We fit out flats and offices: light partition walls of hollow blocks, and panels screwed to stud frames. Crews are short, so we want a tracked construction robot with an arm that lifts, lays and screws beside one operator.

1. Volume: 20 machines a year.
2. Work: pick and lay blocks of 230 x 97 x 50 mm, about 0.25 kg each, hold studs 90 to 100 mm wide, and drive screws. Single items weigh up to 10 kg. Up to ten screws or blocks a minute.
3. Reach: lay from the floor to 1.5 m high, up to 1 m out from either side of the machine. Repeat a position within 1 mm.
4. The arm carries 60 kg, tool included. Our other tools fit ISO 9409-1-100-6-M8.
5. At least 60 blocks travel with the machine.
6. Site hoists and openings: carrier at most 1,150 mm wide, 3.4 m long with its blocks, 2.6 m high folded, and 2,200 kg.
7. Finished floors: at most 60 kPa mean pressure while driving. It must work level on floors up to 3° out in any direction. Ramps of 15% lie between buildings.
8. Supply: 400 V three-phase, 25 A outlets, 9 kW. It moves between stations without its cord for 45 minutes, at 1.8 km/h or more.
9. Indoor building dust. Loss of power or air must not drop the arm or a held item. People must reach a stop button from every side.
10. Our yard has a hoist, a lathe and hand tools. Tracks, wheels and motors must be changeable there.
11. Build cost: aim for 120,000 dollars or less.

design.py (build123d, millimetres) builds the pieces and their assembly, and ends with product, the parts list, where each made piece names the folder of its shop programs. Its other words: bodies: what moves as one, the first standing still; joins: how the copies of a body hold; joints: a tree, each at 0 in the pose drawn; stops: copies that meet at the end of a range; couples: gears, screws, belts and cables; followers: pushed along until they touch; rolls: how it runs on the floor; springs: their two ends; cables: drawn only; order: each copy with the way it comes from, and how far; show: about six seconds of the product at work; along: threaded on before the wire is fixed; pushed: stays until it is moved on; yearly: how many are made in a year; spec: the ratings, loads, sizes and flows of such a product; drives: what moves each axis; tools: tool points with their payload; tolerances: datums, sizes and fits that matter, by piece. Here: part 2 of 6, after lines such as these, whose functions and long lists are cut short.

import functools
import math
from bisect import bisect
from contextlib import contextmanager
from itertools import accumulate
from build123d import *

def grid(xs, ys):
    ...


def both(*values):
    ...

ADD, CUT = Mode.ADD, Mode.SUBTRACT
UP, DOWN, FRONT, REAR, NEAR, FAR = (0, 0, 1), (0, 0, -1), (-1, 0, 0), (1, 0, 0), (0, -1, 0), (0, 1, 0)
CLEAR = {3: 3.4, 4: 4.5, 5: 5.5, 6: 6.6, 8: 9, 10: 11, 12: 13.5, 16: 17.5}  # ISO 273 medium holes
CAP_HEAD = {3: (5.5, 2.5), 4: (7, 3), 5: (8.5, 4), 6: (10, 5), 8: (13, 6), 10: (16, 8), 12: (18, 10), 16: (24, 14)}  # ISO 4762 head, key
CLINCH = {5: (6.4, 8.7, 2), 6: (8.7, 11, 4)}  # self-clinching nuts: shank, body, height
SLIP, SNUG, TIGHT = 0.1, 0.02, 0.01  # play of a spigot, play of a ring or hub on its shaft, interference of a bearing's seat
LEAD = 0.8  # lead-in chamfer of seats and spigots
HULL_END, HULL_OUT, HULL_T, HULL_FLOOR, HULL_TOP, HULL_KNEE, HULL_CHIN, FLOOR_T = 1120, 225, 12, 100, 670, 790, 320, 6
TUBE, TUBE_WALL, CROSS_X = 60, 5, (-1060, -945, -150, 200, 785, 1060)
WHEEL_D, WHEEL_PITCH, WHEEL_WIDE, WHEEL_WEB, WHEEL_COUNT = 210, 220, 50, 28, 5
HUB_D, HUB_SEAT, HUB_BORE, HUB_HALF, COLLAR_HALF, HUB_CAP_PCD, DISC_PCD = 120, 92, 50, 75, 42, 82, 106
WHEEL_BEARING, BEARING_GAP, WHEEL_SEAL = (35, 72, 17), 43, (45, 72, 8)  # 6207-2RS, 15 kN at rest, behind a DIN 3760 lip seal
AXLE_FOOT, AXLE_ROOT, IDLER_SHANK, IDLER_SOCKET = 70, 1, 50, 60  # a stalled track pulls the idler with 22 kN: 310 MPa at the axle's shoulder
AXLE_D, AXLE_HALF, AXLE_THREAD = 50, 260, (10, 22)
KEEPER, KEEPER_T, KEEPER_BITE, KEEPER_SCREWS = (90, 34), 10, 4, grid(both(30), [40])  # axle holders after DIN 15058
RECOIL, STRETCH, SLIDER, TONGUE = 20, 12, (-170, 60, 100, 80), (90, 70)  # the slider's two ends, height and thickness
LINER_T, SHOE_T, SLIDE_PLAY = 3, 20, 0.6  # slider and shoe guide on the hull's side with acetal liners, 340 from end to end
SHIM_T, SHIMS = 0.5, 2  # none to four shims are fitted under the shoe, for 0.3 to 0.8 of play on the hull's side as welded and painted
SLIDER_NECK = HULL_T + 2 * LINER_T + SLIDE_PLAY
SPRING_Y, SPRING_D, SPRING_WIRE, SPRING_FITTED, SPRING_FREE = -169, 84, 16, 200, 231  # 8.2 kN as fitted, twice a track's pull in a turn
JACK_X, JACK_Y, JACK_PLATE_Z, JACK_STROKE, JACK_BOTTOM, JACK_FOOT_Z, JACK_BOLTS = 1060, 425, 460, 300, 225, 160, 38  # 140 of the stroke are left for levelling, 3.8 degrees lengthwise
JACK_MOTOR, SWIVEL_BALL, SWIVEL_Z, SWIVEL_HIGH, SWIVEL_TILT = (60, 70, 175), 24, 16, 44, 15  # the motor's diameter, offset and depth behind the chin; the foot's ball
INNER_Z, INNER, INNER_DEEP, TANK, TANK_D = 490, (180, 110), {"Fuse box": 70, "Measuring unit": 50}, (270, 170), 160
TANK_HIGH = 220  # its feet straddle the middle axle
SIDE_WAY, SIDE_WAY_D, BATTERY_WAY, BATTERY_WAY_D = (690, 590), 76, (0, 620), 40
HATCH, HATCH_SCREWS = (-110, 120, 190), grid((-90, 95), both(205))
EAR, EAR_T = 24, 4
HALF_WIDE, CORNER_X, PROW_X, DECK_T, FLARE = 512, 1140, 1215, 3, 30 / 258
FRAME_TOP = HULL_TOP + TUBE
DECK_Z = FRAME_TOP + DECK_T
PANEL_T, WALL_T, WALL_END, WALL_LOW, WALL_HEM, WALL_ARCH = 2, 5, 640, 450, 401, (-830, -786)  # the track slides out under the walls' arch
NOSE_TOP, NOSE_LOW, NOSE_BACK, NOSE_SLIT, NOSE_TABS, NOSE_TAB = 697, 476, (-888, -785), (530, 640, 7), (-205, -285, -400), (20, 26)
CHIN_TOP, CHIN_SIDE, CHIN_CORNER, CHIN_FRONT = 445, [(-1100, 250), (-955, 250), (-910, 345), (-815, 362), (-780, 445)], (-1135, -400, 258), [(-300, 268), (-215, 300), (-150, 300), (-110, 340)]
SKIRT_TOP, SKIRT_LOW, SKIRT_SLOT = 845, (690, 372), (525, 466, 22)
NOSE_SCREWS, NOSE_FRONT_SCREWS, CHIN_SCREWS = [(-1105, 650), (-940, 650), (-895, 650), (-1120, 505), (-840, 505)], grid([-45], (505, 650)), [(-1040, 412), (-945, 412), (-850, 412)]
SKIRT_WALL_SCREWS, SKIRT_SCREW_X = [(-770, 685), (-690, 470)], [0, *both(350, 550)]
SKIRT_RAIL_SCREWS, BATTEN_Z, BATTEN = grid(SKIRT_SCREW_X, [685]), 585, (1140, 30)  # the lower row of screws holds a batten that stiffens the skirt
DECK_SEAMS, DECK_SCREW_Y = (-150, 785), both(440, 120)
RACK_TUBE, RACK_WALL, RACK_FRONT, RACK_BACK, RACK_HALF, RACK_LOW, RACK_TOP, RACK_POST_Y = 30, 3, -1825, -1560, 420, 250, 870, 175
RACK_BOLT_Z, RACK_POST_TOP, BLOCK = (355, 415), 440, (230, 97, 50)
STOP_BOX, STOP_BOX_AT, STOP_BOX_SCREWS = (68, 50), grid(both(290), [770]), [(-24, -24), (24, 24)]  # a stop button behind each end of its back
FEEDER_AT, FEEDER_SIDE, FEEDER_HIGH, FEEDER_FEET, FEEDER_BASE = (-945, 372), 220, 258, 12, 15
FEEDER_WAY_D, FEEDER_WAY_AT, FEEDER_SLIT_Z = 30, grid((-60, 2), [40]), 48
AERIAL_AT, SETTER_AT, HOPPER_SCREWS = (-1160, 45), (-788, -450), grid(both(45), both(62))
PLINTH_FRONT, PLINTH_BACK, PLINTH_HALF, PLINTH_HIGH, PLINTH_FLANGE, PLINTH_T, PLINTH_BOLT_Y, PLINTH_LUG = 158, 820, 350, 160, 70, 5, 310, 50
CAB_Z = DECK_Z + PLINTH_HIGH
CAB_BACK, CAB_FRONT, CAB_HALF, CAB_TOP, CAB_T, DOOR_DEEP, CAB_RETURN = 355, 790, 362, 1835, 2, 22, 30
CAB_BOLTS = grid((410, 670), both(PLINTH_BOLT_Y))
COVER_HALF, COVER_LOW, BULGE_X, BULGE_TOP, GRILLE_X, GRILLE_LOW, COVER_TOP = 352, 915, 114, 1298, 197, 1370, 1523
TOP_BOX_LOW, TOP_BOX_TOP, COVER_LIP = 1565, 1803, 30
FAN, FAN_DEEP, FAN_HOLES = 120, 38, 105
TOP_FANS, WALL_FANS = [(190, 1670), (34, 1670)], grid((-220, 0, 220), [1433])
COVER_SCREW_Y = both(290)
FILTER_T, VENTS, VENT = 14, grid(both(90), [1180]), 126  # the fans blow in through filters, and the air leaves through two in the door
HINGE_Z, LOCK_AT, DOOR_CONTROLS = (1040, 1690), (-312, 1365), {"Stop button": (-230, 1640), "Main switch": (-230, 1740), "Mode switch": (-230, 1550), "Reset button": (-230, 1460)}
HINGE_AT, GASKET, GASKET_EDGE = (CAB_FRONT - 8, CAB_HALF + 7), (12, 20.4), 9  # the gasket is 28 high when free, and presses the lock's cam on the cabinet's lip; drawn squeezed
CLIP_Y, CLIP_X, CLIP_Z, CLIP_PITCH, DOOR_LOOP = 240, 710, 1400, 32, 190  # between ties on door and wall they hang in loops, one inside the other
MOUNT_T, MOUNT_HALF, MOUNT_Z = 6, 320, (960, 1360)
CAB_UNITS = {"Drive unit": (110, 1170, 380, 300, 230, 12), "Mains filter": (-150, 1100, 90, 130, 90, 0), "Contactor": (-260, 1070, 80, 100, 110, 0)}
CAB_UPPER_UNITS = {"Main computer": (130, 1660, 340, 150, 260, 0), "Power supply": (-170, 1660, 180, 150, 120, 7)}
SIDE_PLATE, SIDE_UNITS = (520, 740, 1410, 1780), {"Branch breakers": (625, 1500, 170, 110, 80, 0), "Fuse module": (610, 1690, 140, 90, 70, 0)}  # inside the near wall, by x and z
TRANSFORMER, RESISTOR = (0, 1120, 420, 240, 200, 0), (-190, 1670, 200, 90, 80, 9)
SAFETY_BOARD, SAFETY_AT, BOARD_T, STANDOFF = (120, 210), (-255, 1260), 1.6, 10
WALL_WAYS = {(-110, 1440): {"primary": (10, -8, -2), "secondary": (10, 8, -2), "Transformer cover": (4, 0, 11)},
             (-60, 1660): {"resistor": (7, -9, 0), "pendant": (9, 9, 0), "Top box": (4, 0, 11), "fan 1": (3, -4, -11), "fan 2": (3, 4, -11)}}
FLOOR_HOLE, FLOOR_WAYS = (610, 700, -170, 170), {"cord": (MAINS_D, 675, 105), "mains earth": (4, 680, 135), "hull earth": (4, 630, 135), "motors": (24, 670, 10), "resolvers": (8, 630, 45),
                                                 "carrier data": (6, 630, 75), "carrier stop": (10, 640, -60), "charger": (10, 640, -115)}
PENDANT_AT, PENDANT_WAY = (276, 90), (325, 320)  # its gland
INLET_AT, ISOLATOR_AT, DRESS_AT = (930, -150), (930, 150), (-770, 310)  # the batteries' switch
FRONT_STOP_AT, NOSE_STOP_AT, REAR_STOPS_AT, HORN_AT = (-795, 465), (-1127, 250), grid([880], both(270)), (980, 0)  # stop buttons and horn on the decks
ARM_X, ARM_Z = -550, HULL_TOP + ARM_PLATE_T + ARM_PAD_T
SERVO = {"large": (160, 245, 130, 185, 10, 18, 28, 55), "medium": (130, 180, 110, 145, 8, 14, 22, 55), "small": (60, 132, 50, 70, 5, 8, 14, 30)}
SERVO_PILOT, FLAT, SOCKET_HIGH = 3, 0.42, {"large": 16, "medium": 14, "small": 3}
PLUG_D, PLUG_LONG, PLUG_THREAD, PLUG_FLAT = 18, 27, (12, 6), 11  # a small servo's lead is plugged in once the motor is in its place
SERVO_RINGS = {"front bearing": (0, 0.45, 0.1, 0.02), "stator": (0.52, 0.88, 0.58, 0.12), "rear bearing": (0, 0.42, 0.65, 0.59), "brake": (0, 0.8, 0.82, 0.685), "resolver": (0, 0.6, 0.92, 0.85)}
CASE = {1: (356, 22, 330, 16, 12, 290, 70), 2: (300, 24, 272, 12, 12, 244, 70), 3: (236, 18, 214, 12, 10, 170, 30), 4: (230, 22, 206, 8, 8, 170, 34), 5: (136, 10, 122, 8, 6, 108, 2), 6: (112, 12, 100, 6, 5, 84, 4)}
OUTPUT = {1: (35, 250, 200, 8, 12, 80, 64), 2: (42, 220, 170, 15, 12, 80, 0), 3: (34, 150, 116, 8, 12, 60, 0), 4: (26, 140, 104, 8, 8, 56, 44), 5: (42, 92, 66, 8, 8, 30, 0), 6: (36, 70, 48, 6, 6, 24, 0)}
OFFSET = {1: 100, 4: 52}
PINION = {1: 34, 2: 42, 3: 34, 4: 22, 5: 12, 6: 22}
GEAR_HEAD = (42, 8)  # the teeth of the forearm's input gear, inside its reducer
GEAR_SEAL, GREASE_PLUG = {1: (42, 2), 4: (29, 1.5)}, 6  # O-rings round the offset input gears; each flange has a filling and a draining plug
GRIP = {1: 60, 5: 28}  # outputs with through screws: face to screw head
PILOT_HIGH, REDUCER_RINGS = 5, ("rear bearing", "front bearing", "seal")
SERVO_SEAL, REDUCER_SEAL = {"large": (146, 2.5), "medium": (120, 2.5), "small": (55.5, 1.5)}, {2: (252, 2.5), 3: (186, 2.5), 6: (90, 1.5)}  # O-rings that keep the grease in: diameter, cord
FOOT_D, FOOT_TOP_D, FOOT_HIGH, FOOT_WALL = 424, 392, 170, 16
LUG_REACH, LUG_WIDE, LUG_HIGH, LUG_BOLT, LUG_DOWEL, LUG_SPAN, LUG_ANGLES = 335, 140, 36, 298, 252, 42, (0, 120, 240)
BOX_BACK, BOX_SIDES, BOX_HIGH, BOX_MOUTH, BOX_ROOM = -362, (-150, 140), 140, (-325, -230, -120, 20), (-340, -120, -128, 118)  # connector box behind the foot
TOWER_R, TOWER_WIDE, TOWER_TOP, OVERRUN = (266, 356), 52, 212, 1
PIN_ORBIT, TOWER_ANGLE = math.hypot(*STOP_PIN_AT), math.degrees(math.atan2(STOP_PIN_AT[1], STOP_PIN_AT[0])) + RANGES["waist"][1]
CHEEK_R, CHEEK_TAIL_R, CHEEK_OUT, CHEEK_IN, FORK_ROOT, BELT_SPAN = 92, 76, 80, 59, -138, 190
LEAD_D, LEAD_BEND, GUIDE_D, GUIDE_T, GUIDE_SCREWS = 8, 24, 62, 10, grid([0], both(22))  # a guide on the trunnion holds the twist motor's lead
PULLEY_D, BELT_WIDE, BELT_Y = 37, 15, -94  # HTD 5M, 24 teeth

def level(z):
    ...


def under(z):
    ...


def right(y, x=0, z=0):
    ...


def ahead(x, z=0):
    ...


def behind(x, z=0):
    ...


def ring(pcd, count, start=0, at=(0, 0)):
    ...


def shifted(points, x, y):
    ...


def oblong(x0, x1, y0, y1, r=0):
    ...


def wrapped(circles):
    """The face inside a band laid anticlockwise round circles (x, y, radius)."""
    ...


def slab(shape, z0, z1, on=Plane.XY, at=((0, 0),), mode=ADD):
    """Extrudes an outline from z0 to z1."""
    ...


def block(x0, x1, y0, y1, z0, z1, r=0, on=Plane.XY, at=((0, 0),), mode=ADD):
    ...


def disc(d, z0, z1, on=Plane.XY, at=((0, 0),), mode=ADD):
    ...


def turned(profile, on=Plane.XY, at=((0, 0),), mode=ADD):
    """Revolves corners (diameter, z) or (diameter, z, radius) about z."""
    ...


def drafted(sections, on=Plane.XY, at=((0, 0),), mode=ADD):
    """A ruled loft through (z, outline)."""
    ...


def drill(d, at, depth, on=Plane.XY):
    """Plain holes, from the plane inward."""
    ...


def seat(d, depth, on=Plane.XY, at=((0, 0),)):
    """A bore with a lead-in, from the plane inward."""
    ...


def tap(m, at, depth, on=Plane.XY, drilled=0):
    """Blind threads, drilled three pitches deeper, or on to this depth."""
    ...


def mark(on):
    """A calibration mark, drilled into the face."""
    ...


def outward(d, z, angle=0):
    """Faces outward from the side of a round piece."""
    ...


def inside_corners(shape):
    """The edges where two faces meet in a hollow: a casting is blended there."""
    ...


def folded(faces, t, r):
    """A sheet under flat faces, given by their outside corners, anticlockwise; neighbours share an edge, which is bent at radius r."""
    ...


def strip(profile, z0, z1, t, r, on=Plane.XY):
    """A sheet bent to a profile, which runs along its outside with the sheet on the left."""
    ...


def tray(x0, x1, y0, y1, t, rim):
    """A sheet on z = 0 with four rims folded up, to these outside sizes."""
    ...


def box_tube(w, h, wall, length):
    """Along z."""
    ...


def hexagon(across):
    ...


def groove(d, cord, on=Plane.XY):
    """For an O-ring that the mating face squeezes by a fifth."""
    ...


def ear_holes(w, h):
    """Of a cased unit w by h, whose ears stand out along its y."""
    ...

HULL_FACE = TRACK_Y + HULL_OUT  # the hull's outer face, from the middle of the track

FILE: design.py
def make_axle_keeper():
    """Origin on the axle's axis."""
    (long, high), edge = KEEPER, AXLE_D / 2 - KEEPER_BITE + 0.2
    with BuildPart() as keeper:
        block(*both(long / 2), edge, edge + high, 0, KEEPER_T, 4)
        drill(CLEAR[8], KEEPER_SCREWS, KEEPER_T, level(KEEPER_T))
    return keeper.part


def make_stub_axle(idler=False):
    """The return roller's bears only the track's sag. The idler's stands on its shoe, with a shank in the slider."""
    d, land, outer, shank = WHEEL_BEARING[0] - SNUG, WHEEL_SEAL[0], BEARING_GAP + WHEEL_BEARING[2], IDLER_SHANK - SNUG
    foot = HULL_FACE + (LINER_T + SLIDE_PLAY / 2 + SHOE_T) * idler
    back = HULL_FACE - IDLER_SOCKET if idler else foot
    with BuildPart() as axle:
        turned([(0, back), *([(shank - 2 * LEAD, back), (shank, back + LEAD), (shank, foot)] if idler else []), (AXLE_FOOT - 2, foot), (AXLE_FOOT, foot + 1), (AXLE_FOOT, foot + 12), (land, foot + 30),
                (land, -outer - 2), (land - 1.5, -outer), (d, -outer, AXLE_ROOT), (d, outer - 0.3 - LEAD), (d - 2 * LEAD, outer - 0.3), (0, outer - 0.3)])
        tap(16, [(0, 0)], 32, under(back))
        tap(AXLE_THREAD[0], [(0, 0)], AXLE_THREAD[1], level(outer - 0.3))
    return axle.part


def disc_screws():
    return ring(DISC_PCD, 3)


def make_wheel_hub():
    """The discs slip on and are screwed to the collar, so that they leave the bearings' seats round."""
    d, spigot, shoulder = WHEEL_BEARING[1] - TIGHT, HUB_SEAT - SLIP / 2, WHEEL_BEARING[1] - 7
    half = [(HUB_D, COLLAR_HALF), (spigot, COLLAR_HALF), (spigot, HUB_HALF - LEAD), (spigot - 2 * LEAD, HUB_HALF), (d + 2 * LEAD, HUB_HALF), (d, HUB_HALF - LEAD), (d, BEARING_GAP),
            (shoulder, BEARING_GAP), (shoulder, BEARING_GAP - 3), (HUB_BORE, BEARING_GAP - 3)]
    with BuildPart() as hub:
        turned([*half, *[(d, -z) for d, z in half[::-1]]])
        tap(4, ring(HUB_CAP_PCD, 3, 60), 9, level(HUB_HALF))
        for face in (level(COLLAR_HALF), under(-COLLAR_HALF)):
            tap(8, disc_screws(), 16, face)
    return hub.part


def make_wheel_seal():
    """Its lips lie on the axle."""
    bore, d, wide = WHEEL_SEAL
    with BuildPart() as seal:
        turned([(d, 0), (d, wide), (d - 5, wide), (d - 5, 2), (bore + 6, 2), (bore + 6, wide - 1), (bore + 3, wide - 1), (bore, wide - 3), (bore + 3, 2), (bore, 0.5), (bore, 0)])
    return seal.part


def make_wheel_disc():
    """z = 0 against the hub's collar."""
    with BuildPart() as wheel:
        turned([(HUB_SEAT, LEAD), (HUB_SEAT + 2 * LEAD, 0), (WHEEL_D - 6, 0), (WHEEL_D, 3), (WHEEL_D, WHEEL_WIDE - 3), (WHEEL_D - 6, WHEEL_WIDE), (WHEEL_D - 26, WHEEL_WIDE), (WHEEL_D - 46, WHEEL_WEB), (HUB_SEAT, WHEEL_WEB)])
        drill(18, ring(142, 6, 30), WHEEL_WEB, level(WHEEL_WEB))
        drill(CLEAR[8], disc_screws(), WHEEL_WEB, level(WHEEL_WEB))
    return wheel.part


def make_bearing_spacer():
    with BuildPart() as spacer:
        turned([(WHEEL_BEARING[0] + 0.5, -BEARING_GAP), (WHEEL_SEAL[0], -BEARING_GAP), (WHEEL_SEAL[0], BEARING_GAP), (WHEEL_BEARING[0] + 0.5, BEARING_GAP)])
    return spacer.part


def make_axle_washer():
    with BuildPart() as washer:
        turned([(CLEAR[10], 0), (WHEEL_SEAL[0], 0), (WHEEL_SEAL[0], 4), (CLEAR[10], 4)])
    return washer.part


def make_hub_cap():
    with BuildPart() as cap:
        disc(HUB_SEAT - 1, 0, 2)
        drill(CLEAR[4], ring(HUB_CAP_PCD, 3, 60), 2, level(2))
    return cap.part


def make_idler_slider():
    """z = 0 under the shoe; the tongue runs in the hull's slot."""
    x0, x1, high, thick = SLIDER
    with BuildPart() as slider:
        block(*both(TONGUE[0] / 2), *both(TONGUE[1] / 2), -SLIDER_NECK, -SHIMS * SHIM_T, 5)
        block(x0, x1, *both(high / 2), -SLIDER_NECK - thick, -SLIDER_NECK)
        seat(IDLER_SHANK, IDLER_SOCKET + LINER_T + 1, level(-SHIMS * SHIM_T))
        drill(CLEAR[16], [(0, 0)], SLIDER_NECK + thick)
    return slider.part


def make_slider_shim():
    with BuildPart() as shim:
        block(*both(TONGUE[0] / 2), *both(TONGUE[1] / 2), 0, SHIM_T, 5)
        drill(IDLER_SHANK + 0.4, [(0, 0)], SHIM_T, level(SHIM_T))
    return shim.part


def make_idler_shoe():
    """It reaches the way that the track pulls, and the slider's tail the other."""
    x0, x1, high, _ = SLIDER
    with BuildPart() as shoe:
        block(-x1, -x0, *both(high / 2), 0, SHOE_T, 10)
        drill(IDLER_SHANK + 0.4, [(0, 0)], SHOE_T, level(SHOE_T))
    return shoe.part


def make_slider_liner():
    """The tongue keeps it in its place."""
    x0, x1, high, _ = SLIDER
    with BuildPart() as liner:
        block(x0, x1, *both(high / 2), 0, LINER_T, 10)
        block(*both(TONGUE[0] / 2 + 0.3), *both(TONGUE[1] / 2 + 0.3), 0, LINER_T, 4, mode=CUT)
    return liner.part


def make_recoil_spring():
    with BuildPart() as spring:
        turned([(SPRING_D - 2 * SPRING_WIRE, 0), (SPRING_D, 0), (SPRING_D, SPRING_FITTED), (SPRING_D - 2 * SPRING_WIRE, SPRING_FITTED)])
    return spring.part


def make_spring_seat():
    """z = 0 under the spring."""
    pin = SPRING_D - 2 * SPRING_WIRE - 2
    with BuildPart() as guide:
        turned([(0, -18), (SPRING_D - 2, -18), (SPRING_D, -17), (SPRING_D, 0), (pin, 0), (pin, SPRING_FITTED - RECOIL - 9), (pin - 8, SPRING_FITTED - RECOIL - 5), (0, SPRING_FITTED - RECOIL - 5)])
        drill(16.5, [(0, 0)], 8, under(-18))
    return guide.part


def make_jack_case():
    """z = 0 under the jack plate."""
    bottom, (motor, offset, deep) = JACK_BOTTOM - JACK_PLATE_Z, JACK_MOTOR
    with BuildPart() as case:
        disc(72, bottom, 200)
        block(*both(24), 0, offset, -60, -12)
        disc(motor, -deep, -12, at=[(0, offset)])
        block(*both(52), *both(52), -12, 0, 8)
        drill(CLEAR[10], grid(both(JACK_BOLTS), both(JACK_BOLTS)), 12)
        turned([(0, bottom), (48.1, bottom), (48.1, bottom + 30), (58.1, bottom + 30), (58.1, bottom + 70 + JACK_STROKE), (0, bottom + 70 + JACK_STROKE)], mode=CUT)
    return case.part


def make_jack_ram():
    low, top = JACK_FOOT_Z + SWIVEL_HIGH - JACK_PLATE_Z, JACK_BOTTOM - JACK_PLATE_Z + 70 + JACK_STROKE
    with BuildPart() as ram:
        turned([(0, low), (48, low), (48, top - 40), (58, top - 40), (58, top), (0, top)])
        drill(16, [(0, 0)], 28, under(low))
    return ram.part


def make_jack_foot():
    with BuildPart() as foot:
        turned([(0, 0), (98, 0), (100, 1), (100, 9), (44, 20), (36, 24), (0, 24)])
        with Locations((0, 0, SWIVEL_Z)):
            Sphere(SWIVEL_BALL / 2 + SLIP / 2, mode=CUT)
    return foot.part


def make_foot_stud():
    """z = 0 under the foot."""
    with BuildPart() as stud:
        with Locations((0, 0, SWIVEL_Z)):
            Sphere(SWIVEL_BALL / 2)
        disc(13, SWIVEL_Z, SWIVEL_HIGH)
        slab(hexagon(24), SWIVEL_HIGH - 10, SWIVEL_HIGH)
        disc(16, SWIVEL_HIGH, SWIVEL_HIGH + 24)
    return stud.part


def make_cased_unit(w, h, deep, ribs=0):
    """A unit in its case, standing on z = 0, with two ears and a terminal strip."""
    with BuildPart() as case:
        block(*both(w / 2), *both(h / 2), 0, deep - 10, 4)
        block(*both(w / 2 - 10), *both(h / 2 + EAR), 0, EAR_T, 4)
        block(*both(w / 2), *both(h / 2 - 2), 0, 1.5, mode=CUT)
        drill(CLEAR[6], ear_holes(w, h), EAR_T, level(EAR_T))
        block(*both(w / 2 - 14), 8 - h / 2, 28 - h / 2, deep - 10, deep)
        if ribs:
            block(-2, 2, 40 - h / 2, h / 2 - 8, deep - 10, deep, at=[((w - 30) * (k / (ribs - 1) - 0.5), 0) for k in range(ribs)])
    return case.part


def make_air_tank():
    w, h = TANK
    with BuildPart() as tank:
        for side in (-1, 1):
            block(*both(w / 2 - 10), *sorted((side * 36, side * (h / 2 + EAR))), 0, EAR_T, 4)
        block(*both(12), *both(8), EAR_T, TANK_HIGH - TANK_D / 2, at=grid(both(70), both(48)))
        turned([(0, -w / 2 - 10), (TANK_D, -w / 2 - 10, 50), (TANK_D, w / 2 + 10, 50), (0, w / 2 + 10)], ahead(0, TANK_HIGH - TANK_D / 2))
        drill(CLEAR[6], ear_holes(w, h), EAR_T, level(EAR_T))
    return tank.part


# ---- Body; the panels are drawn for the near front corner, and mirrored for the other hand
PROW = Vector(CORNER_X - PROW_X, HALF_WIDE, 0).cross(Vector(-FLARE, 0, -1)).normalized()


def on_front(y, z, inset=0):
    return (-CORNER_X - (inset + PROW.Y * (y + HALF_WIDE) + PROW.Z * (z - DECK_Z)) / PROW.X, y, z)


def front_plane(y, z):
    return Plane(on_front(y, z), z_dir=PROW)


def on_side(points, inset=0):
    return [(x, inset - HALF_WIDE, z) for x, z in points]


def make_corner_wall(mirrored=False):
    y, seam = PANEL_T - HALF_WIDE, WALL_T * PROW.Y
    top, low = on_front(y, FRAME_TOP - 2, PANEL_T), on_front(y, WALL_LOW, PANEL_T)
    side = [top, low, *on_side([(-1105, WALL_LOW), (-1070, WALL_HEM), (WALL_ARCH[0], WALL_HEM), (WALL_ARCH[1], WALL_LOW), (-WALL_END, WALL_LOW), (-WALL_END, FRAME_TOP), (-1120, FRAME_TOP)], PANEL_T)]
    with BuildPart() as wall:
        folded([side, [low, top, on_front(seam, FRAME_TOP - 2, PANEL_T), on_front(seam, WALL_LOW, PANEL_T)]], WALL_T, 5)
        drill(5, NOSE_SCREWS + CHIN_SCREWS + SKIRT_WALL_SCREWS, WALL_T, right(y))
        for p in NOSE_FRONT_SCREWS:
            drill(5, [(0, 0)], PANEL_T + WALL_T, front_plane(*p))
        if mirrored:
            mirror(about=Plane.XZ, mode=Mode.REPLACE)
    return wall.part


def make_side_rail():
    with BuildPart() as rail:
        block(-WALL_END, WALL_END, HULL_TOP, FRAME_TOP, 0, WALL_T)
        drill(5, SKIRT_RAIL_SCREWS, WALL_T, level(WALL_T))
    return rail.part


def make_nose_panel(mirrored=False):
    top, low, (z0, z1, slit) = on_front(-HALF_WIDE, NOSE_TOP), on_front(-HALF_WIDE, NOSE_LOW), NOSE_SLIT
    seam = [(-1, NOSE_TOP), (-1, z1), (-slit, z1 - slit), (-slit, z0 + slit), (-1, z0), (-1, NOSE_LOW)]
    tabs = [(y + side * NOSE_TAB[0] / 2, NOSE_LOW - down * NOSE_TAB[1]) for y in NOSE_TABS for side, down in ((1, 0), (1, 1), (-1, 1), (-1, 0))]
    with BuildPart() as nose:
        folded([[top, low, *on_side([(NOSE_BACK[1], NOSE_LOW), (NOSE_BACK[0], NOSE_TOP)])], [low, top, *[on_front(*p) for p in seam + tabs]]], PANEL_T, 3)
        drill(CLEAR[5], NOSE_SCREWS, PANEL_T, right(-HALF_WIDE))
        for p in NOSE_FRONT_SCREWS:
            drill(CLEAR[5], [(0, 0)], PANEL_T, front_plane(*p))
        if mirrored:
            mirror(about=Plane.XZ, mode=Mode.REPLACE)
    return nose.part


def make_chin_panel(mirrored=False):
    a, b, d = Vector(on_front(-HALF_WIDE, CHIN_TOP)) + Vector(22, 0, 0), Vector(on_side(CHIN_SIDE)[0]), Vector(CHIN_CORNER)
    facet = (b - a).cross(d - a)
    c = Vector(on_front(24 - HALF_WIDE, CHIN_TOP))
    c = c - Vector(facet.dot(c - a) / facet.X, 0, 0)
    n = (d - c).cross(Vector(on_front(0, CHIN_TOP)) - c).normalized()
    seam = -PANEL_T * abs(n.Y)
    *hem, prow = [(c.X - (n.Y * (y - c.Y) + n.Z * (z - c.Z)) / n.X, y, z) for y, z in (*CHIN_FRONT, (seam, CHIN_FRONT[-1][1]), (seam, CHIN_TOP))]
    with BuildPart() as chin:
        folded([[a, *on_side(CHIN_SIDE)], [b, a, c, d], [d, c, prow, *hem[::-1]]], PANEL_T, 3)
        drill(CLEAR[5], CHIN_SCREWS, PANEL_T, right(-HALF_WIDE))
        if mirrored:
            mirror(about=Plane.XZ, mode=Mode.REPLACE)
    return chin.part


def skirt_screws():
    return SKIRT_RAIL_SCREWS + [(side * x, z) for x, z in SKIRT_WALL_SCREWS for side in (1, -1)]


def make_skirt():
    (low_x, low_z), (slot_x, slot_z, slot) = SKIRT_LOW, SKIRT_SLOT
    with BuildPart() as skirt:
        slab([(-SKIRT_TOP, FRAME_TOP, 3), (-low_x, low_z, 8), (low_x, low_z, 8), (SKIRT_TOP, FRAME_TOP, 3)], 0, PANEL_T)
        block(-slot_x, slot_x, *both(slot / 2), 0, PANEL_T, slot / 2, at=[(0, slot_z)], mode=CUT)
        drill(CLEAR[5], skirt_screws() + grid(SKIRT_SCREW_X, [BATTEN_Z]), PANEL_T, level(PANEL_T))
    return skirt.part


def make_skirt_batten():
    with BuildPart() as batten:
        block(*both(BATTEN[0] / 2), *both(BATTEN[1] / 2), 0, WALL_T, 4)
        drill(5, grid(SKIRT_SCREW_X, [0]), WALL_T, level(WALL_T))
    return batten.part


def deck_screws(k):
    rows = ((CROSS_X[0] - 13, DECK_SEAMS[0] - 13), (DECK_SEAMS[0] + 13,), (CROSS_X[-1] + 13,))[k]
    points = [p for p in grid(rows, DECK_SCREW_Y) if p != (CROSS_X[0] - 13, max(DECK_SCREW_Y))]
    return points + (grid([DECK_SEAMS[1] + 13 * (2 * k - 3)], DECK_SCREW_Y[:2]) if k else [])


def feeder_bolts():
    return grid(both(78), both(88))


def make_front_deck():
    gap, foot = 5, Plane((ARM_X, 0, 0), FRONT, UP)
    with BuildPart() as deck:
        slab([(-PROW_X, 0), (-CORNER_X, -HALF_WIDE, 5), (DECK_SEAMS[0] - 1, -HALF_WIDE), (DECK_SEAMS[0] - 1, HALF_WIDE), (-CORNER_X, HALF_WIDE, 5)], 0, DECK_T)
        disc(FOOT_D + 2 * gap, 0, DECK_T, foot, mode=CUT)
        for angle in LUG_ANGLES:
            block(150, LUG_REACH + gap, *both(LUG_WIDE / 2 + gap), 0, DECK_T, 30, foot.rotated((0, 0, angle)), mode=CUT)
        block(BOX_BACK - gap, BOX_ROOM[1], BOX_SIDES[0] - gap, BOX_SIDES[1] + gap, 0, DECK_T, 20, foot, mode=CUT)
        drill(CLEAR[5], deck_screws(0), DECK_T, level(DECK_T))
        drill(CLINCH[6][0], shifted(feeder_bolts(), *FEEDER_AT), DECK_T, level(DECK_T))
        drill(16.5, [AERIAL_AT, SETTER_AT], DECK_T, level(DECK_T))
        drill(22.5, [FRONT_STOP_AT, NOSE_STOP_AT], DECK_T, level(DECK_T))
        drill(SIDE_WAY_D, [DRESS_AT], DECK_T, level(DECK_T))
    return deck.part


def make_middle_deck():
    with BuildPart() as deck:
        block(DECK_SEAMS[0] + 1, DECK_SEAMS[1] - 1, -HALF_WIDE, HALF_WIDE, 0, DECK_T)
        block(300, 700, -200, 200, 0, DECK_T, 30, mode=CUT)
        block(*HATCH[:2], *both(HATCH[2]), 0, DECK_T, 15, mode=CUT)
        drill(CLEAR[5], deck_screws(1), DECK_T, level(DECK_T))
        drill(CLINCH[5][0], HATCH_SCREWS, DECK_T, level(DECK_T))
        drill(CLEAR[10], plinth_bolts(), DECK_T, level(DECK_T))
    return deck.part


def make_hatch():
    with BuildPart() as hatch:
        block(HATCH[0] - 12, HATCH[1] + 12, *both(HATCH[2] + 30), 0, DECK_T, 15)
        drill(CLEAR[5], HATCH_SCREWS, DECK_T, level(DECK_T))
    return hatch.part


def make_rear_deck():
    with BuildPart() as deck:
        slab([(PROW_X, 0), (CORNER_X, HALF_WIDE, 5), (DECK_SEAMS[1] + 1, HALF_WIDE), (DECK_SEAMS[1] + 1, -HALF_WIDE), (CORNER_X, -HALF_WIDE, 5)], 0, DECK_T)
        drill(CLEAR[5], deck_screws(2), DECK_T, level(DECK_T))
        drill(25.5, [INLET_AT], DECK_T, level(DECK_T))
        drill(22.5, [ISOLATOR_AT, HORN_AT, *REAR_STOPS_AT], DECK_T, level(DECK_T))
    return deck.part


# ---- Block magazine
RACK_DEEP = RACK_BACK - RACK_FRONT
RACK_LENGTHS = {"Rack rail": 2 * (RACK_HALF - RACK_TUBE), "Rack rung": RACK_DEEP - 2 * RACK_TUBE, "Rack upright": RACK_TOP - RACK_LOW, "Rack beam": -HULL_END - RACK_BACK}


def make_rack_tube(length):
    with BuildPart() as tube:
        box_tube(RACK_TUBE, RACK_TUBE, RACK_WALL, length)
    return tube.part


def make_rack_post():
    with BuildPart() as post:
        box_tube(RACK_TUBE, RACK_TUBE, RACK_WALL, RACK_POST_TOP - RACK_LOW - RACK_TUBE)
        drill(CLEAR[8], [(0, z - RACK_LOW - RACK_TUBE) for z in RACK_BOLT_Z], RACK_WALL, ahead(RACK_TUBE / 2))
        drill(15, [(0, z - RACK_LOW - RACK_TUBE) for z in RACK_BOLT_Z], RACK_WALL, ahead(RACK_WALL - RACK_TUBE / 2))  # the screw's head passes
    return post.part


def make_rack_panel(w, h, holes=()):
    with BuildPart() as panel:
        block(0, w, 0, h, 0, 1.5, 2)
        if holes:
            drill(CLEAR[5], holes, 1.5, level(1.5))
    return panel.part


def stop_box_screws():
    return [p for at in STOP_BOX_AT for p in shifted(STOP_BOX_SCREWS, *at)]


def make_stop_box():
    side, high = STOP_BOX
    with BuildPart() as box:
        block(*both(side / 2), *both(side / 2), 0, high, 8)
        turned([(0, high), (28, high), (28, high + 16), (40, high + 18), (40, high + 32, 8), (0, high + 34)])
        drill(5, [(u, -v) for u, v in STOP_BOX_SCREWS], 10, under(0))
    return box.part


def make_blocks():
    """The stack of hollow blocks that the magazine holds."""
    long, wide, high = BLOCK
    cells = [((i + 0.5) * wide, (j + 0.5) * high) for i, layers in enumerate((7, *[10] * 6, 9)) for j in range(layers)]  # the parked cup would swing over the first column if the waist turned
    with BuildPart() as stack:
        slab([(0, 0), (8 * wide, 0), (8 * wide, 9 * high), (7 * wide, 9 * high), (7 * wide, 10 * high), (wide, 10 * high), (wide, 7 * high), (0, 7 * high)], 0, long, ahead(0))
        block(*both(wide / 2 - 2.5), *both(high / 2 - 2.5), 0, long, on=ahead(0), at=cells, mode=CUT)
    return stack.part


# ---- Screw feeder; z = 0 under its base
def feeder_side_screws():
    return grid(both(60), [FEEDER_BASE / 2])

def make_feeder_base():
    half = FEEDER_SIDE / 2 - PANEL_T
    with BuildPart() as base:
        block(-half, half, -half, half, 0, FEEDER_BASE, 14)
        drill(CLEAR[6], feeder_bolts(), FEEDER_BASE, level(FEEDER_BASE))
        drill(6, ear_holes(120, 120), FEEDER_BASE, level(FEEDER_BASE))
        for side in (right(-half), Plane((0, half, 0), FRONT, FAR)):
            tap(5, feeder_side_screws(), 12, side)
    return base.part


def make_feeder_shell():
    """One half of the case."""
    half = FEEDER_SIDE / 2
    with BuildPart() as shell:
        strip([(-half, 0), (-half, -half), (half, -half), (half, 0)], 0, FEEDER_HIGH - PANEL_T, PANEL_T, 12)
        drill(CLEAR[5], feeder_side_screws(), PANEL_T, right(-half))
        drill(FEEDER_WAY_D, FEEDER_WAY_AT, PANEL_T, right(-half))
        for x in both(half - PANEL_T / 2):
            block(18 - half, -8, *both(1.5), *both(PANEL_T), on=ahead(x, FEEDER_SLIT_Z), mode=CUT)
    return shell.part


def make_feeder_lid():
    half = FEEDER_SIDE / 2
    with BuildPart() as lid:
        block(-half, half, -half, half, 0, PANEL_T, 14)
        drill(70, [(0, 0)], PANEL_T, level(PANEL_T))
        drill(CLINCH[5][0], HOPPER_SCREWS, PANEL_T, level(PANEL_T))
    return lid.part


def make_bowl_feeder():
    with BuildPart() as feeder:
        block(*both(50), *both(60 + EAR), 0, EAR_T, 4)
        turned([(0, 0), (120, 0), (120, 110), (190, 150), (190, 210), (184, 210), (184, 153), (110, 118), (0, 135)])
        drill(CLEAR[6], ear_holes(120, 120), EAR_T, level(EAR_T))
    return feeder.part


def make_hopper():
    with BuildPart() as hopper:
        block(*both(62), *both(50), 0, 125, 6)
        block(*both(56), *both(70), 0, 3, 4)
        drill(CLEAR[5], HOPPER_SCREWS, 3, level(3))
        drafted([(0, oblong(*both(22), *both(22), 4)), (70, oblong(*both(59), *both(47), 4)), (122, oblong(*both(59), *both(47), 4))], mode=CUT)
    return hopper.part


def make_spacer(d, bore, high):
    with BuildPart() as spacer:
        turned([(bore, 0), (d, 0), (d, high), (bore, high)])
    return spacer.part


def make_panel_unit(d, high, thread, deep):
    """A round unit that a nut clamps in a panel hole."""
    with BuildPart() as knob:
        turned([(0, -deep), (thread, -deep), (thread, 0), (d, 0), (d, high, 0.4 * min(high, d / 2)), (0, high)])
    return knob.part


def make_panel_nut(thread):
    with BuildPart() as nut:
        slab(hexagon(thread + 6), 0, 5)
        drill(thread, [(0, 0)], 5, level(5))
    return nut.part


def make_standoff():
    with BuildPart() as post:
        slab(hexagon(5.5), 0, STANDOFF)
        disc(3, -4, 0)
        drill(3, [(0, 0)], 7, level(STANDOFF))
    return post.part


def make_dowel(d, length):
    with BuildPart() as pin:
        turned([(0, 0), (0.85 * d, 0), (d, 0.2 * d), (d, length - 0.2 * d), (0.85 * d, length), (0, length)])
    return pin.part


# ---- Plinth and cabinet
def plinth_bolts():
    return grid((CROSS_X[3] + (TUBE + PLINTH_LUG) / 2, CROSS_X[4] - (TUBE + PLINTH_LUG) / 2), both(PLINTH_BOLT_Y))


def make_plinth_side(mirrored=False):
    """A channel with its web outward, for the near side."""
    inner = PLINTH_FLANGE - PLINTH_HALF
    with BuildPart() as side:
        strip([(inner, PLINTH_HIGH), (-PLINTH_HALF, PLINTH_HIGH), (-PLINTH_HALF, 0), (inner, 0)], PLINTH_FRONT + PLINTH_T, PLINTH_BACK - PLINTH_T, PLINTH_T, 5, ahead(0))
        drill(CLEAR[10], [p for p in plinth_bolts() if p[1] < 0], PLINTH_T, level(PLINTH_T))
        drill(CLEAR[10], [p for p in CAB_BOLTS if p[1] < 0], PLINTH_T, level(PLINTH_HIGH))
        drill(20, [p for p in plinth_bolts() if p[1] < 0], PLINTH_T, level(PLINTH_HIGH))  # for the driver
        if mirrored:
            mirror(about=Plane.XZ, mode=Mode.REPLACE)
    return side.part


def make_plinth_end():
    with BuildPart() as end:
        block(-PLINTH_HALF, PLINTH_HALF, 0, PLINTH_HIGH, 0, PLINTH_T, 10)
    return end.part


def cover_screws_z():
    return (COVER_LOW + COVER_LIP / 2 + 3, COVER_TOP - COVER_LIP / 2 - 3), (TOP_BOX_TOP - COVER_LIP / 2 - 3,)


def fan_screws(at):
    return shifted(ring(FAN_HOLES * math.sqrt(2), 2, 45), *at)


def unit_holes(units):
    return [p for y, z, w, h, *_ in units for p in shifted(ear_holes(w, h), y, z)]


def lower_units():
    y, z, *rest = CAB_UNITS["Contactor"]
    return [*CAB_UNITS.values(), (y + 110, z + 200, *rest)]


def board_holes(size):
    return grid(both(size[0] / 2 - 5), both(size[1] / 2 - 5) + [0] * (size == SAFETY_BOARD))


def make_cabinet_shell():
    inside, lip = ahead(CAB_BACK + CAB_T), CAB_HALF - CAB_RETURN
    with BuildPart() as shell:
        strip([(CAB_FRONT, lip), (CAB_FRONT, CAB_HALF), (CAB_BACK, CAB_HALF), (CAB_BACK, -CAB_HALF), (CAB_FRONT, -CAB_HALF), (CAB_FRONT, -lip)], CAB_Z + 3, CAB_TOP - CAB_T, CAB_T, 2)
        drill(CLEAR[5], grid(COVER_SCREW_Y, sum(cover_screws_z(), ())), CAB_T, inside)
        drill(FAN - 6, WALL_FANS, CAB_T, inside)
        drill(CLEAR[4], [p for at in WALL_FANS for p in fan_screws(at)], CAB_T, inside)
        drill(8, unit_holes([*lower_units(), *CAB_UPPER_UNITS.values(), TRANSFORMER, RESISTOR]), CAB_T, inside)
        drill(40, WALL_WAYS, CAB_T, inside)
    return shell.part


def make_mounting_plate():
    """Spot welded inside the back wall; x across, y up."""
    with BuildPart() as plate:
        block(-MOUNT_HALF, MOUNT_HALF, MOUNT_Z[0], TOP_BOX_TOP - 36, 0, MOUNT_T, 5)
        block(-MOUNT_HALF + 15, MOUNT_HALF - 15, MOUNT_Z[1] + 10, COVER_TOP + 20, 0, MOUNT_T, 10, mode=CUT)
        drill(6, unit_holes([*lower_units(), *CAB_UPPER_UNITS.values(), TRANSFORMER, RESISTOR]), MOUNT_T, level(MOUNT_T))
        drill(3, shifted(board_holes(SAFETY_BOARD), *SAFETY_AT), MOUNT_T, level(MOUNT_T))
        drill(52, list(WALL_WAYS)[1:], MOUNT_T, level(MOUNT_T))
    return plate.part


def make_breaker_plate():
    """Spot welded inside the near wall; x to the front, y up."""
    x0, x1, z0, z1 = SIDE_PLATE
    with BuildPart() as plate:
        block(-x1, -x0, z0, z1, 0, MOUNT_T, 5)
        drill(6, [(-x, z) for x, z in unit_holes(SIDE_UNITS.values())], MOUNT_T, level(MOUNT_T))
    return plate.part


def make_edge_guard():
    """On the shell's lip, beside the door's cables."""
    lip = CAB_HALF - CAB_RETURN
    with BuildPart() as guard:
        block(CAB_FRONT - CAB_T - 2, CAB_FRONT + 2, lip - 3, lip + 7, CAB_Z + CAB_RETURN + 8, CLIP_Z + 60, 2)
        block(CAB_FRONT - CAB_T, CAB_FRONT, lip, lip + 7, CAB_Z, CAB_TOP, mode=CUT)
    return guard.part


def rail_screws():
    return grid((420, 715), both(CAB_HALF - 20))


def make_cabinet_floor():
    with BuildPart() as floor:
        block(CAB_BACK, CAB_FRONT, -CAB_HALF, CAB_HALF, 0, 3, 4)
        drill(CLEAR[10], CAB_BOLTS, 3, level(3))
        block(*FLOOR_HOLE, 0, 3, 30, mode=CUT)
    return floor.part


def make_entry_plate():
    """z = 0 on the floor, under which its lip snaps."""
    (x0, x1, y0, y1), rim = FLOOR_HOLE, lambda more: oblong(x0 - more, x1 + more, y0 - more, y1 + more, 30 + more)
    with BuildPart() as plate:
        slab(rim(6), 0, 3)
        slab(rim(0), -3, 0)
        drafted([(-7, rim(-1)), (-4, rim(0.6)), (-3, rim(0.6))])
        for d, *at in FLOOR_WAYS.values():
            drill(d, [at], 10, level(3))
    return plate.part


def make_cabinet_sill():
    """With the shell's lips, two of them frame the door's opening."""
    with BuildPart() as sill:
        block(*both(CAB_HALF - CAB_RETURN), 0, CAB_RETURN, 0, CAB_T)
    return sill.part


def make_cabinet_roof():
    with BuildPart() as roof:
        block(CAB_BACK, CAB_FRONT, -CAB_HALF, CAB_HALF, 0, CAB_T, 4)
        drill(CLINCH[5][0], rail_screws(), CAB_T, level(CAB_T))
    return roof.part


def make_roof_rail():
    """An angle along x, its upright leg at y = 0."""
    xs = sorted({x for x, _ in rail_screws()})
    half = (xs[1] - xs[0]) / 2
    with BuildPart() as rail:
        strip([(0, 32), (0, 0), (34, 0)], -half - 50, half + 50, 3, 3, ahead(0))
        drill(CLEAR[5], grid(both(half), [20]), 3, level(3))
    return rail.part


def make_cabinet_door():
    """Its outer face is z = 0; x across, y down."""
    with BuildPart() as door:
        tray(-CAB_HALF, CAB_HALF, -CAB_TOP, -CAB_Z - 3, CAB_T, DOOR_DEEP - 2)
        drill(22.5, [(y, -z) for y, z in (LOCK_AT, *DOOR_CONTROLS.values())], CAB_T, level(CAB_T))
        block(*both(VENT / 2), *both(VENT / 2), 0, CAB_T, 3, at=[(y, -z) for y, z in VENTS], mode=CUT)
    return door.part


def make_door_gasket():
    """z = 0 on the door's inside; x across, y down."""
    wide, high = GASKET
    with BuildPart() as gasket:
        for inset, mode in ((GASKET_EDGE, ADD), (GASKET_EDGE + wide, CUT)):
            block(*both(CAB_HALF - inset), inset + CAB_T - CAB_TOP, -CAB_Z - 3 - inset, 0, high, 30 - inset, mode=mode)
    return gasket.part


def louvres(half, z0, z1):
    """The mat behind them is not drawn."""
    block(-half, half, -2.5, 2.5, z0, z1, at=[(0, 8 * k) for k in range(-int(half / 8), int(half / 8) + 1)], mode=CUT)


def make_fan_filter():
    with BuildPart() as cassette:
        block(*both(FAN / 2), *both(FAN / 2), 0, FILTER_T, 6)
        drill(FAN - 6, [(0, 0)], FILTER_T - 3, under(0))
        louvres(46, FILTER_T - 3, FILTER_T)
        drill(CLEAR[4], ring(FAN_HOLES * math.sqrt(2), 4, 45), FILTER_T, level(FILTER_T))
    return cassette.part


def make_exit_filter():
    """z = 0 on the door, behind which two catches snap."""
    half = VENT / 2
    with BuildPart() as vent:
        block(*both(half + 12), *both(half + 12), 0, 6, 6)
        block(*both(half - 0.2), *both(half - 0.2), -16, 0, 3)
        block(*both(half - 1.7), *both(half - 1.7), -16, 2, 2, mode=CUT)
        for side in (right(0), Plane((0, 0, 0), FRONT, FAR)):
            slab([(half - 1, -CAB_T), (half + 0.5, -CAB_T), (half - 0.2, -CAB_T - 5), (half - 1, -CAB_T - 5)], -10, 10, side)
        louvres(half - 5, 2, 6)
    return vent.part


def make_hinge_half(pin):
    """A weld-on hinge along z."""
    with BuildPart() as half:
        if pin:
            turned([(0, -40), (14, -40, 4), (14, 0), (8, 0), (8, 28), (0, 28)])
        else:
            turned([(8.1, 0), (14, 0), (14, 40, 4), (0, 40), (0, 29), (8.1, 29)])
        block(*((-18, -5) if pin else (5, 26)), -7, -2, *((-34, -2) if pin else (2, 34)))
    return half.part


def make_lock_case():
    with BuildPart() as case:
        turned([(14.1, -24), (22, -24), (22, 0), (28, 0), (26, 5), (14.1, 5)])
    return case.part


def make_lock_spindle():
    with BuildPart() as spindle:
        turned([(0, -24.1), (14, -24.1), (14, 5.1), (20, 5.1), (20, 15), (15, 15), (15, 7), (5, 7), (5, 14), (0, 14)])
        block(-1.2, 1.2, -6, 6, 7, 12)  # for a double-bit key
        block(-4, 4, -4, 4, -27, -24.1)
        drill(4, [(0, 0)], 12, under(-27))
    return spindle.part


def make_lock_cam():
    with BuildPart() as cam:
        block(-36, 9, -9, 9, -27.1, -24.1, 6)
        block(-4, 4, -4, 4, -27.1, -24.1, mode=CUT)
    return cam.part


def transformer_profile():
    return [(CAB_BACK, COVER_TOP), (GRILLE_X, COVER_TOP), (GRILLE_X, GRILLE_LOW), (BULGE_X, BULGE_TOP), (BULGE_X, COVER_LOW), (CAB_BACK, COVER_LOW)]


def make_transformer_cover():
    half = COVER_HALF - CAB_T
    with BuildPart() as cover:
        strip([(CAB_BACK, COVER_TOP - COVER_LIP), *transformer_profile(), (CAB_BACK, COVER_LOW + COVER_LIP)], -half, half, CAB_T, 2, Plane.XZ)
        block(-4, 4, GRILLE_LOW + 16, COVER_TOP - 18, 0, CAB_T, on=ahead(GRILLE_X), at=[(12 * k, 0) for k in range(-25, 26)], mode=CUT)
        block(*both(80), -4, 4, 0, CAB_T, on=level(COVER_LOW), at=grid([(BULGE_X + CAB_BACK) / 2], range(-300, 301, 20)), mode=CUT)  # cool air enters under the transformer
        drill(CLINCH[5][0], grid(COVER_SCREW_Y, cover_screws_z()[0]), CAB_T, ahead(CAB_BACK))
    return cover.part


def make_transformer_cheek():
    with BuildPart() as cheek:
        slab([(*p, 4) for p in transformer_profile()], 0, CAB_T)
    return cheek.part


def make_top_box():
    half, face = COVER_HALF - CAB_T, ahead(GRILLE_X)
    with BuildPart() as box:
        strip([(CAB_BACK, TOP_BOX_TOP - COVER_LIP), (CAB_BACK, TOP_BOX_TOP), (GRILLE_X, TOP_BOX_TOP), (GRILLE_X, TOP_BOX_LOW), (CAB_BACK, TOP_BOX_LOW)], -half, half, CAB_T, 2, Plane.XZ)
        block(-55, 55, -4, 4, 0, CAB_T, on=level(TOP_BOX_LOW), at=grid([(GRILLE_X + CAB_BACK) / 2], range(-300, 301, 20)), mode=CUT)  # the floor keeps fingers from resistor and fans
        for y, z in TOP_FANS:
            for k in range(-5, 6):
                tall = 64 - 4 * max(abs(k) - 3, 0) ** 2 - 4 * (abs(k) == 4)
                block(-3.5, 3.5, -tall + 8 * (abs(k) == 5), tall - 8 * (abs(k) == 5), 0, CAB_T, on=face, at=[(y + 10.5 * k, z)], mode=CUT)
            drill(CLEAR[4], fan_screws((y, z)), CAB_T, ahead(GRILLE_X + CAB_T))
        block(-25, 25, -4, 4, 0, CAB_T, on=face, at=grid(both(310), [1596 + 12 * k for k in range(16)]), mode=CUT)
        drill(CLINCH[5][0], grid(COVER_SCREW_Y, cover_screws_z()[1]), CAB_T, ahead(CAB_BACK))
        drill(16.5, [PENDANT_WAY], CAB_T, level(TOP_BOX_TOP))
    return box.part


def make_top_box_cheek():
    with BuildPart() as cheek:
        block(GRILLE_X, CAB_BACK, COVER_TOP, TOP_BOX_TOP, 0, CAB_T, 4)
    return cheek.part


def make_fan():
    half = FAN / 2
    with BuildPart() as fan:
        block(-half, half, -half, half, 0, FAN_DEEP, 6)
        drill(FAN - 6, [(0, 0)], FAN_DEEP, level(FAN_DEEP))
        disc(48, 0, FAN_DEEP - 2)
        block(-half + 2, half - 2, -3, 3, 0, 3)
        for k in range(7):
            block(20, half - 6, -15, 15, -0.8, 0.8, on=Plane(Rot(0, 0, 360 * k / 7) * Pos(0, 0, FAN_DEEP / 2) * Rot(40, 0, 0)))
        drill(4, ring(FAN_HOLES * math.sqrt(2), 2, 45), FAN_DEEP, level(FAN_DEEP))
        drill(CLEAR[4], ring(FAN_HOLES * math.sqrt(2), 2, 135), FAN_DEEP, level(FAN_DEEP))
    return fan.part


def make_pendant():
    with BuildPart() as pendant:
        block(-65, 65, -165, 165, 0, 36, 30)
        block(-48, 48, -70, 130, 33, 36, 4, mode=CUT)
        turned([(0, 36), (18, 36), (18, 44), (32, 44), (30, 54), (0, 54)], at=[(-25, -120)])
        disc(16, 36, 56, at=[(28, -115)])
    return pendant.part


def make_board(size):
    with BuildPart() as board:
        block(*both(size[0] / 2), *both(size[1] / 2), 0, BOARD_T)
        drill(3.2, board_holes(size), BOARD_T, level(BOARD_T))
    return board.part


# ---- Servo motors and reducers
def servo_holes(size, at=(0, 0)):
    return ring(SERVO[size][3], 4, 45, at)


def servo_socket(size):
    square, length, *_ = SERVO[size]
    return behind(-square / 2, -length / 2)


def flatted(d, z0, z1, mode=ADD):
    """A shaft end with a flat, or the hole that takes it."""
    add(Solid.make_cylinder(d / 2, z1 - z0, level(z0)).cut(Solid.make_box(d, d, z1 - z0, Plane((FLAT * d, -d / 2, z0)))), mode=mode)


def make_servo_case(size):
    square, length, pilot, pcd, m, flange_t, shaft, _ = SERVO[size]
    half, cut = square / 2, (pcd / 2 - CAP_HEAD[m][0] / 2 - 1) * math.sqrt(2) - square / 2
    with BuildPart() as case:
        block(-half, half, -half, half, -flange_t, 0, 0.08 * square)
        slab([(half, -cut), (half, cut), (cut, half), (-cut, half), (-half, cut), (-half, -cut), (-cut, -half), (cut, -half)], -0.8 * length, -flange_t)
        turned([(0, -0.8 * length), (0.94 * square, -0.8 * length), (0.94 * square, -length, 0.08 * square), (0, -length)])
        disc(pilot - SLIP, 0, SERVO_PILOT)
        drill(CLEAR[m], servo_holes(size), flange_t)
        groove(*SERVO_SEAL[size])
        disc(max(0.2 * square, 16), -2, SOCKET_HIGH[size], servo_socket(size))  # keyed socket for power, brake and resolver
        if size == "small":
            drill(PLUG_THREAD[0], [(0, 0)], PLUG_THREAD[1], servo_socket(size).offset(SOCKET_HIGH[size]))
        add([make_servo_ring(size, kind) for kind in SERVO_RINGS], mode=CUT)
        turned([(0, SERVO_PILOT), (shaft + 0.1, SERVO_PILOT), (shaft + 0.1, -0.12 * length), (0.52 * square, -0.12 * length), (0.52 * square, -0.58 * length), (shaft + 0.1, -0.58 * length),
                (shaft + 0.1, -0.65 * length), (0.8 * square, -0.65 * length), (0.8 * square, -0.82 * length), (0.6 * square, -0.82 * length), (0.6 * square, -0.95 * length), (0, -0.95 * length)], mode=CUT)
    return case.part


def make_motor_plug(angled=False):
    """z = 0 on the socket; the angled one's lead leaves along y."""
    d, deep = PLUG_THREAD
    with BuildPart() as plug:
        disc(d, 0.5 - deep, 0)
        if angled:
            block(*both(PLUG_D / 2), -PLUG_D / 2, PLUG_LONG, 0, PLUG_FLAT, 5)
        else:
            turned([(0, 0), (PLUG_D, 0), (PLUG_D, PLUG_LONG - 8), (LEAD_D + 4, PLUG_LONG), (0, PLUG_LONG)])
    return plug.part


def make_servo_rotor(size):
    square, length, *_, shaft, reach = SERVO[size]
    with BuildPart() as rotor:
        disc(shaft, -0.93 * length, 6)
        flatted(shaft, 6, reach)
        disc(0.52 * square - 1, -0.58 * length + 0.1, -0.12 * length - 0.1)
        disc(0.7 * square, -0.68 * length, -0.66 * length)
    return rotor.part


def make_servo_ring(size, kind):
    (square, length, *_, shaft, _), (bore, d, back, front) = SERVO[size], SERVO_RINGS[kind]
    bore = max(bore * square, shaft + 0.1)
    with BuildPart() as part:
        turned([(bore, -back * length), (d * square, -back * length), (d * square, -front * length), (bore, -front * length)])
    return part.part


def case_holes(axis):
    _, _, pcd, count, *_ = CASE[axis]
    return ring(pcd, count, 0 if axis == 5 else 180 / count)


def output_holes(axis):
    _, _, pcd, count, *_ = OUTPUT[axis]
    return [p for p in ring(pcd, count) if abs(p[1]) > 1] if axis == 5 else ring(pcd, count, 180 / count)


def bend_dowels():
    return ring(OUTPUT[5][2], 2)


def gear_mouth(axis):
    return Plane((-OFFSET[axis], 0, OUTPUT[axis][0]), REAR, UP)


def race(axis, play):
    """The outline of the output, with the rib that its main bearings hold."""
    back, face, d = -CASE[axis][6], *OUTPUT[axis][:2]
    third = (face - back) / 3
    return [(d + 2 * play, back), (d + 2 * play, back + third - play), (d + 8 + 2 * play, back + third - play), (d + 8 + 2 * play, face - third + play), (d + 2 * play, face - third + play), (d + 2 * play, face)]


def make_reducer_ring(axis, kind):
    """The two angular contact bearings beside the output's rib, or the lip seal in front of them."""
    (bore, _), (_, low), _, (_, high), _, (_, face) = race(axis, 0.05)
    d, wide = (bore + CASE[axis][5]) / 2 + 1, (face - high) / 2
    z0, z1 = {"rear bearing": (low - wide, low), "front bearing": (high, high + wide), "seal": (face - 2 - wide / 2, face - 2)}[kind]
    with BuildPart() as part:
        turned([(bore, z0), (d, z0), (d, z1), (bore, z1)])
    return part.part


def grease_ports(axis):
    """Opposite each other in the flange's rim, between its screws. The shoulder's are in the frame."""
    d, t, _, count, *_ = CASE[axis]
    return [outward(d, t / 2, turn + (180 if axis == 5 else 360) / count) for turn in (0, 180) if axis != 2]


def make_reducer_case(axis):
    d, t, _, _, m, spigot, back = CASE[axis]
    with BuildPart() as case:
        disc(d, 0, t)
        turned([(0, -back), (spigot - 2, -back), (spigot - SLIP, 1 - back), (spigot - SLIP, OUTPUT[axis][0] - 3), (spigot - 2, OUTPUT[axis][0] - 2), (0, OUTPUT[axis][0] - 2)])
        turned([(0, -back), *race(axis, 0.05), (0, OUTPUT[axis][0])], mode=CUT)
        add([make_reducer_ring(axis, kind) for kind in REDUCER_RINGS], mode=CUT)
        drill(CLEAR[m], case_holes(axis), t, level(t))
        if axis in REDUCER_SEAL:
            groove(*REDUCER_SEAL[axis], under(0))
        if axis == 4:
            drill(CAP_HEAD[m][0] + 1.5, case_holes(axis), m + 1, level(t))
        for face in grease_ports(axis):
            drill(GREASE_PLUG, [(0, 0)], 8, face)
            drill(4, [(0, 0)], (d - OUTPUT[axis][1]) / 2, face)
        if axis != 5:
            mark(outward(d, t / 2))
    return case.part


def make_reducer_output(axis):
    back, (face, _, _, _, m, pilot, bore) = CASE[axis][6], OUTPUT[axis]
    with BuildPart() as output:
        turned([(bore, -back), *race(axis, 0), (pilot - SLIP, face), (pilot - SLIP, face + PILOT_HIGH - 1), (pilot - 2, face + PILOT_HIGH), (bore, face + PILOT_HIGH)])
        if axis in GRIP:
            drill(CLEAR[m], output_holes(axis), face + back, level(face))
            disc(CAP_HEAD[m][0] + 2, -back, face - GRIP[axis], at=output_holes(axis), mode=CUT)
        else:
            drill(m, output_holes(axis), 2 * m, level(face))
        if axis == 5:
            drill(8 + SNUG, bend_dowels(), 12, level(face))
        if axis in OFFSET:
            drill(PINION[axis] + 1, [(0, 0)], 22, gear_mouth(axis))
            groove(*GEAR_SEAL[axis], gear_mouth(axis))
        else:
            disc(PINION[axis] + 0.2, -back, face - 12, mode=CUT)
        if axis == 4:
            drill(GEAR_HEAD[0] + 4, [(0, 0)], GEAR_HEAD[1] + 1, gear_mouth(axis).offset(-21.5))
    return output.part


def make_reducer_input(axis, size, length):
    """The input gear, z = 0 on the motor's flange. It slips on the shaft's flat, and the reducer keeps it there."""
    *_, shaft, reach = SERVO[size]
    with BuildPart() as gear:
        disc(PINION[axis], 8, length)
        if axis == 4:
            disc(GEAR_HEAD[0], length, length + GEAR_HEAD[1])
        flatted(shaft + SNUG, 8, reach, CUT)
    return gear.part


def make_bend_input():
    with BuildPart() as shaft:
        disc(PINION[5], -CASE[5][6], OUTPUT[5][0] - 12.1)
        flatted(PINION[5], -21, -CASE[5][6])
    return shaft.part


def make_pulley(bore):
    with BuildPart() as pulley:
        turned([(0, -1.5), (PULLEY_D + 7, -1.5), (PULLEY_D + 7, -0.5), (PULLEY_D, -0.5), (PULLEY_D, BELT_WIDE + 0.5), (PULLEY_D + 7, BELT_WIDE + 0.5), (PULLEY_D + 7, BELT_WIDE + 1.5), (0, BELT_WIDE + 1.5)])
        flatted(bore + SNUG, -1.5, BELT_WIDE + 1.5, CUT)
        drill(4, [(0, 0)], PULLEY_D / 2, ahead(PULLEY_D / 2, BELT_WIDE / 2))  # the set screw bears on the flat
    return pulley.part


def make_timing_belt():
    with BuildPart() as belt:
        slab(wrapped([(0, 0, PULLEY_D / 2 + 1.8), (-BELT_SPAN, 0, PULLEY_D / 2 + 1.8)]), 0, BELT_WIDE)
        slab(wrapped([(0, 0, PULLEY_D / 2), (-BELT_SPAN, 0, PULLEY_D / 2)]), 0, BELT_WIDE, mode=CUT)
    return belt.part


# ---- Arm castings. x is forward, y to the left, z up; right() is a face seen from outside.
def lug_planes():
    return [Plane.XY.rotated((0, 0, a)) for a in LUG_ANGLES]


def foot_bolts():
    return [tuple(lug.from_local_coords((LUG_BOLT, y)))[:2] for lug in lug_planes() for y in both(LUG_SPAN)]


def foot_dowels():
    return [tuple(lug.from_local_coords((LUG_DOWEL, side * LUG_SPAN)))[:2] for lug, side in zip(lug_planes()[1:], (1, -1))]


def box_screws():
    x0, x1, y0, y1 = BOX_MOUTH
    return grid((x0 + 5, x1 - 5), (y0 - 12, y1 + 12))


def cover_outline(grow=0):
    x0, x1, y0, y1 = BOX_MOUTH
    return oblong(x0 - 12 - grow, x1 + 10 + grow, y0 - 22 - grow, y1 + 22 + grow, 10)


def tower_plane(z=0):
    return level(z).rotated((0, 0, TOWER_ANGLE))


@functools.cache
def foot_body():
    (y0, y1), (r0, r1), top = BOX_SIDES, TOWER_R, BOX_HIGH - 4
    with BuildPart() as foot:
        turned([(0, 0), (FOOT_D, 0), (FOOT_TOP_D, FOOT_HIGH - 4, 10), (CASE[1][0] + 2, FOOT_HIGH - 4), (CASE[1][0], FOOT_HIGH), (0, FOOT_HIGH)])
        for lug in lug_planes():
            drafted([(0, oblong(150, LUG_REACH, *both(LUG_WIDE / 2), 30)), (LUG_HIGH, oblong(150, LUG_REACH - 2, *both(LUG_WIDE / 2 - 2), 28))], lug)
        fillet(inside_corners(foot.part).filter_by_position(Axis.Z, 0, top), 6)
        drafted([(0, oblong(BOX_BACK, BOX_ROOM[1], y0, y1, 20)), (top, oblong(BOX_BACK + 4, BOX_ROOM[1], y0 + 4, y1 - 4, 16))])
        drafted([(top, cover_outline(1)), (BOX_HIGH, cover_outline(0))])
        drafted([(top, oblong(r0 - 2, r1 + 2, *both(TOWER_WIDE / 2 + 2), 20)), (TOWER_TOP, oblong(r0, r1, *both(TOWER_WIDE / 2), 18))], tower_plane())
        for lug in lug_planes():
            drafted([(LUG_HIGH - 1, oblong(150, LUG_REACH - 20, *both(16), 8)), (FOOT_HIGH - 14, oblong(150, 208, *both(11), 8))], lug)
    return foot.part


@functools.cache
def foot_room():
    with BuildPart() as room:
        turned([(0, 0), (FOOT_D - 2 * FOOT_WALL - 8, 0), (FOOT_TOP_D - 2 * FOOT_WALL, FOOT_HIGH - 40, 10), (CASE[1][5] - 8, FOOT_HIGH - 36), (CASE[1][5] - 8, FOOT_HIGH), (0, FOOT_HIGH)])
        block(*BOX_ROOM, 0, BOX_HIGH - 24, 12)
        block(*BOX_MOUTH, BOX_HIGH - 24, BOX_HIGH, 12)
    return room.part
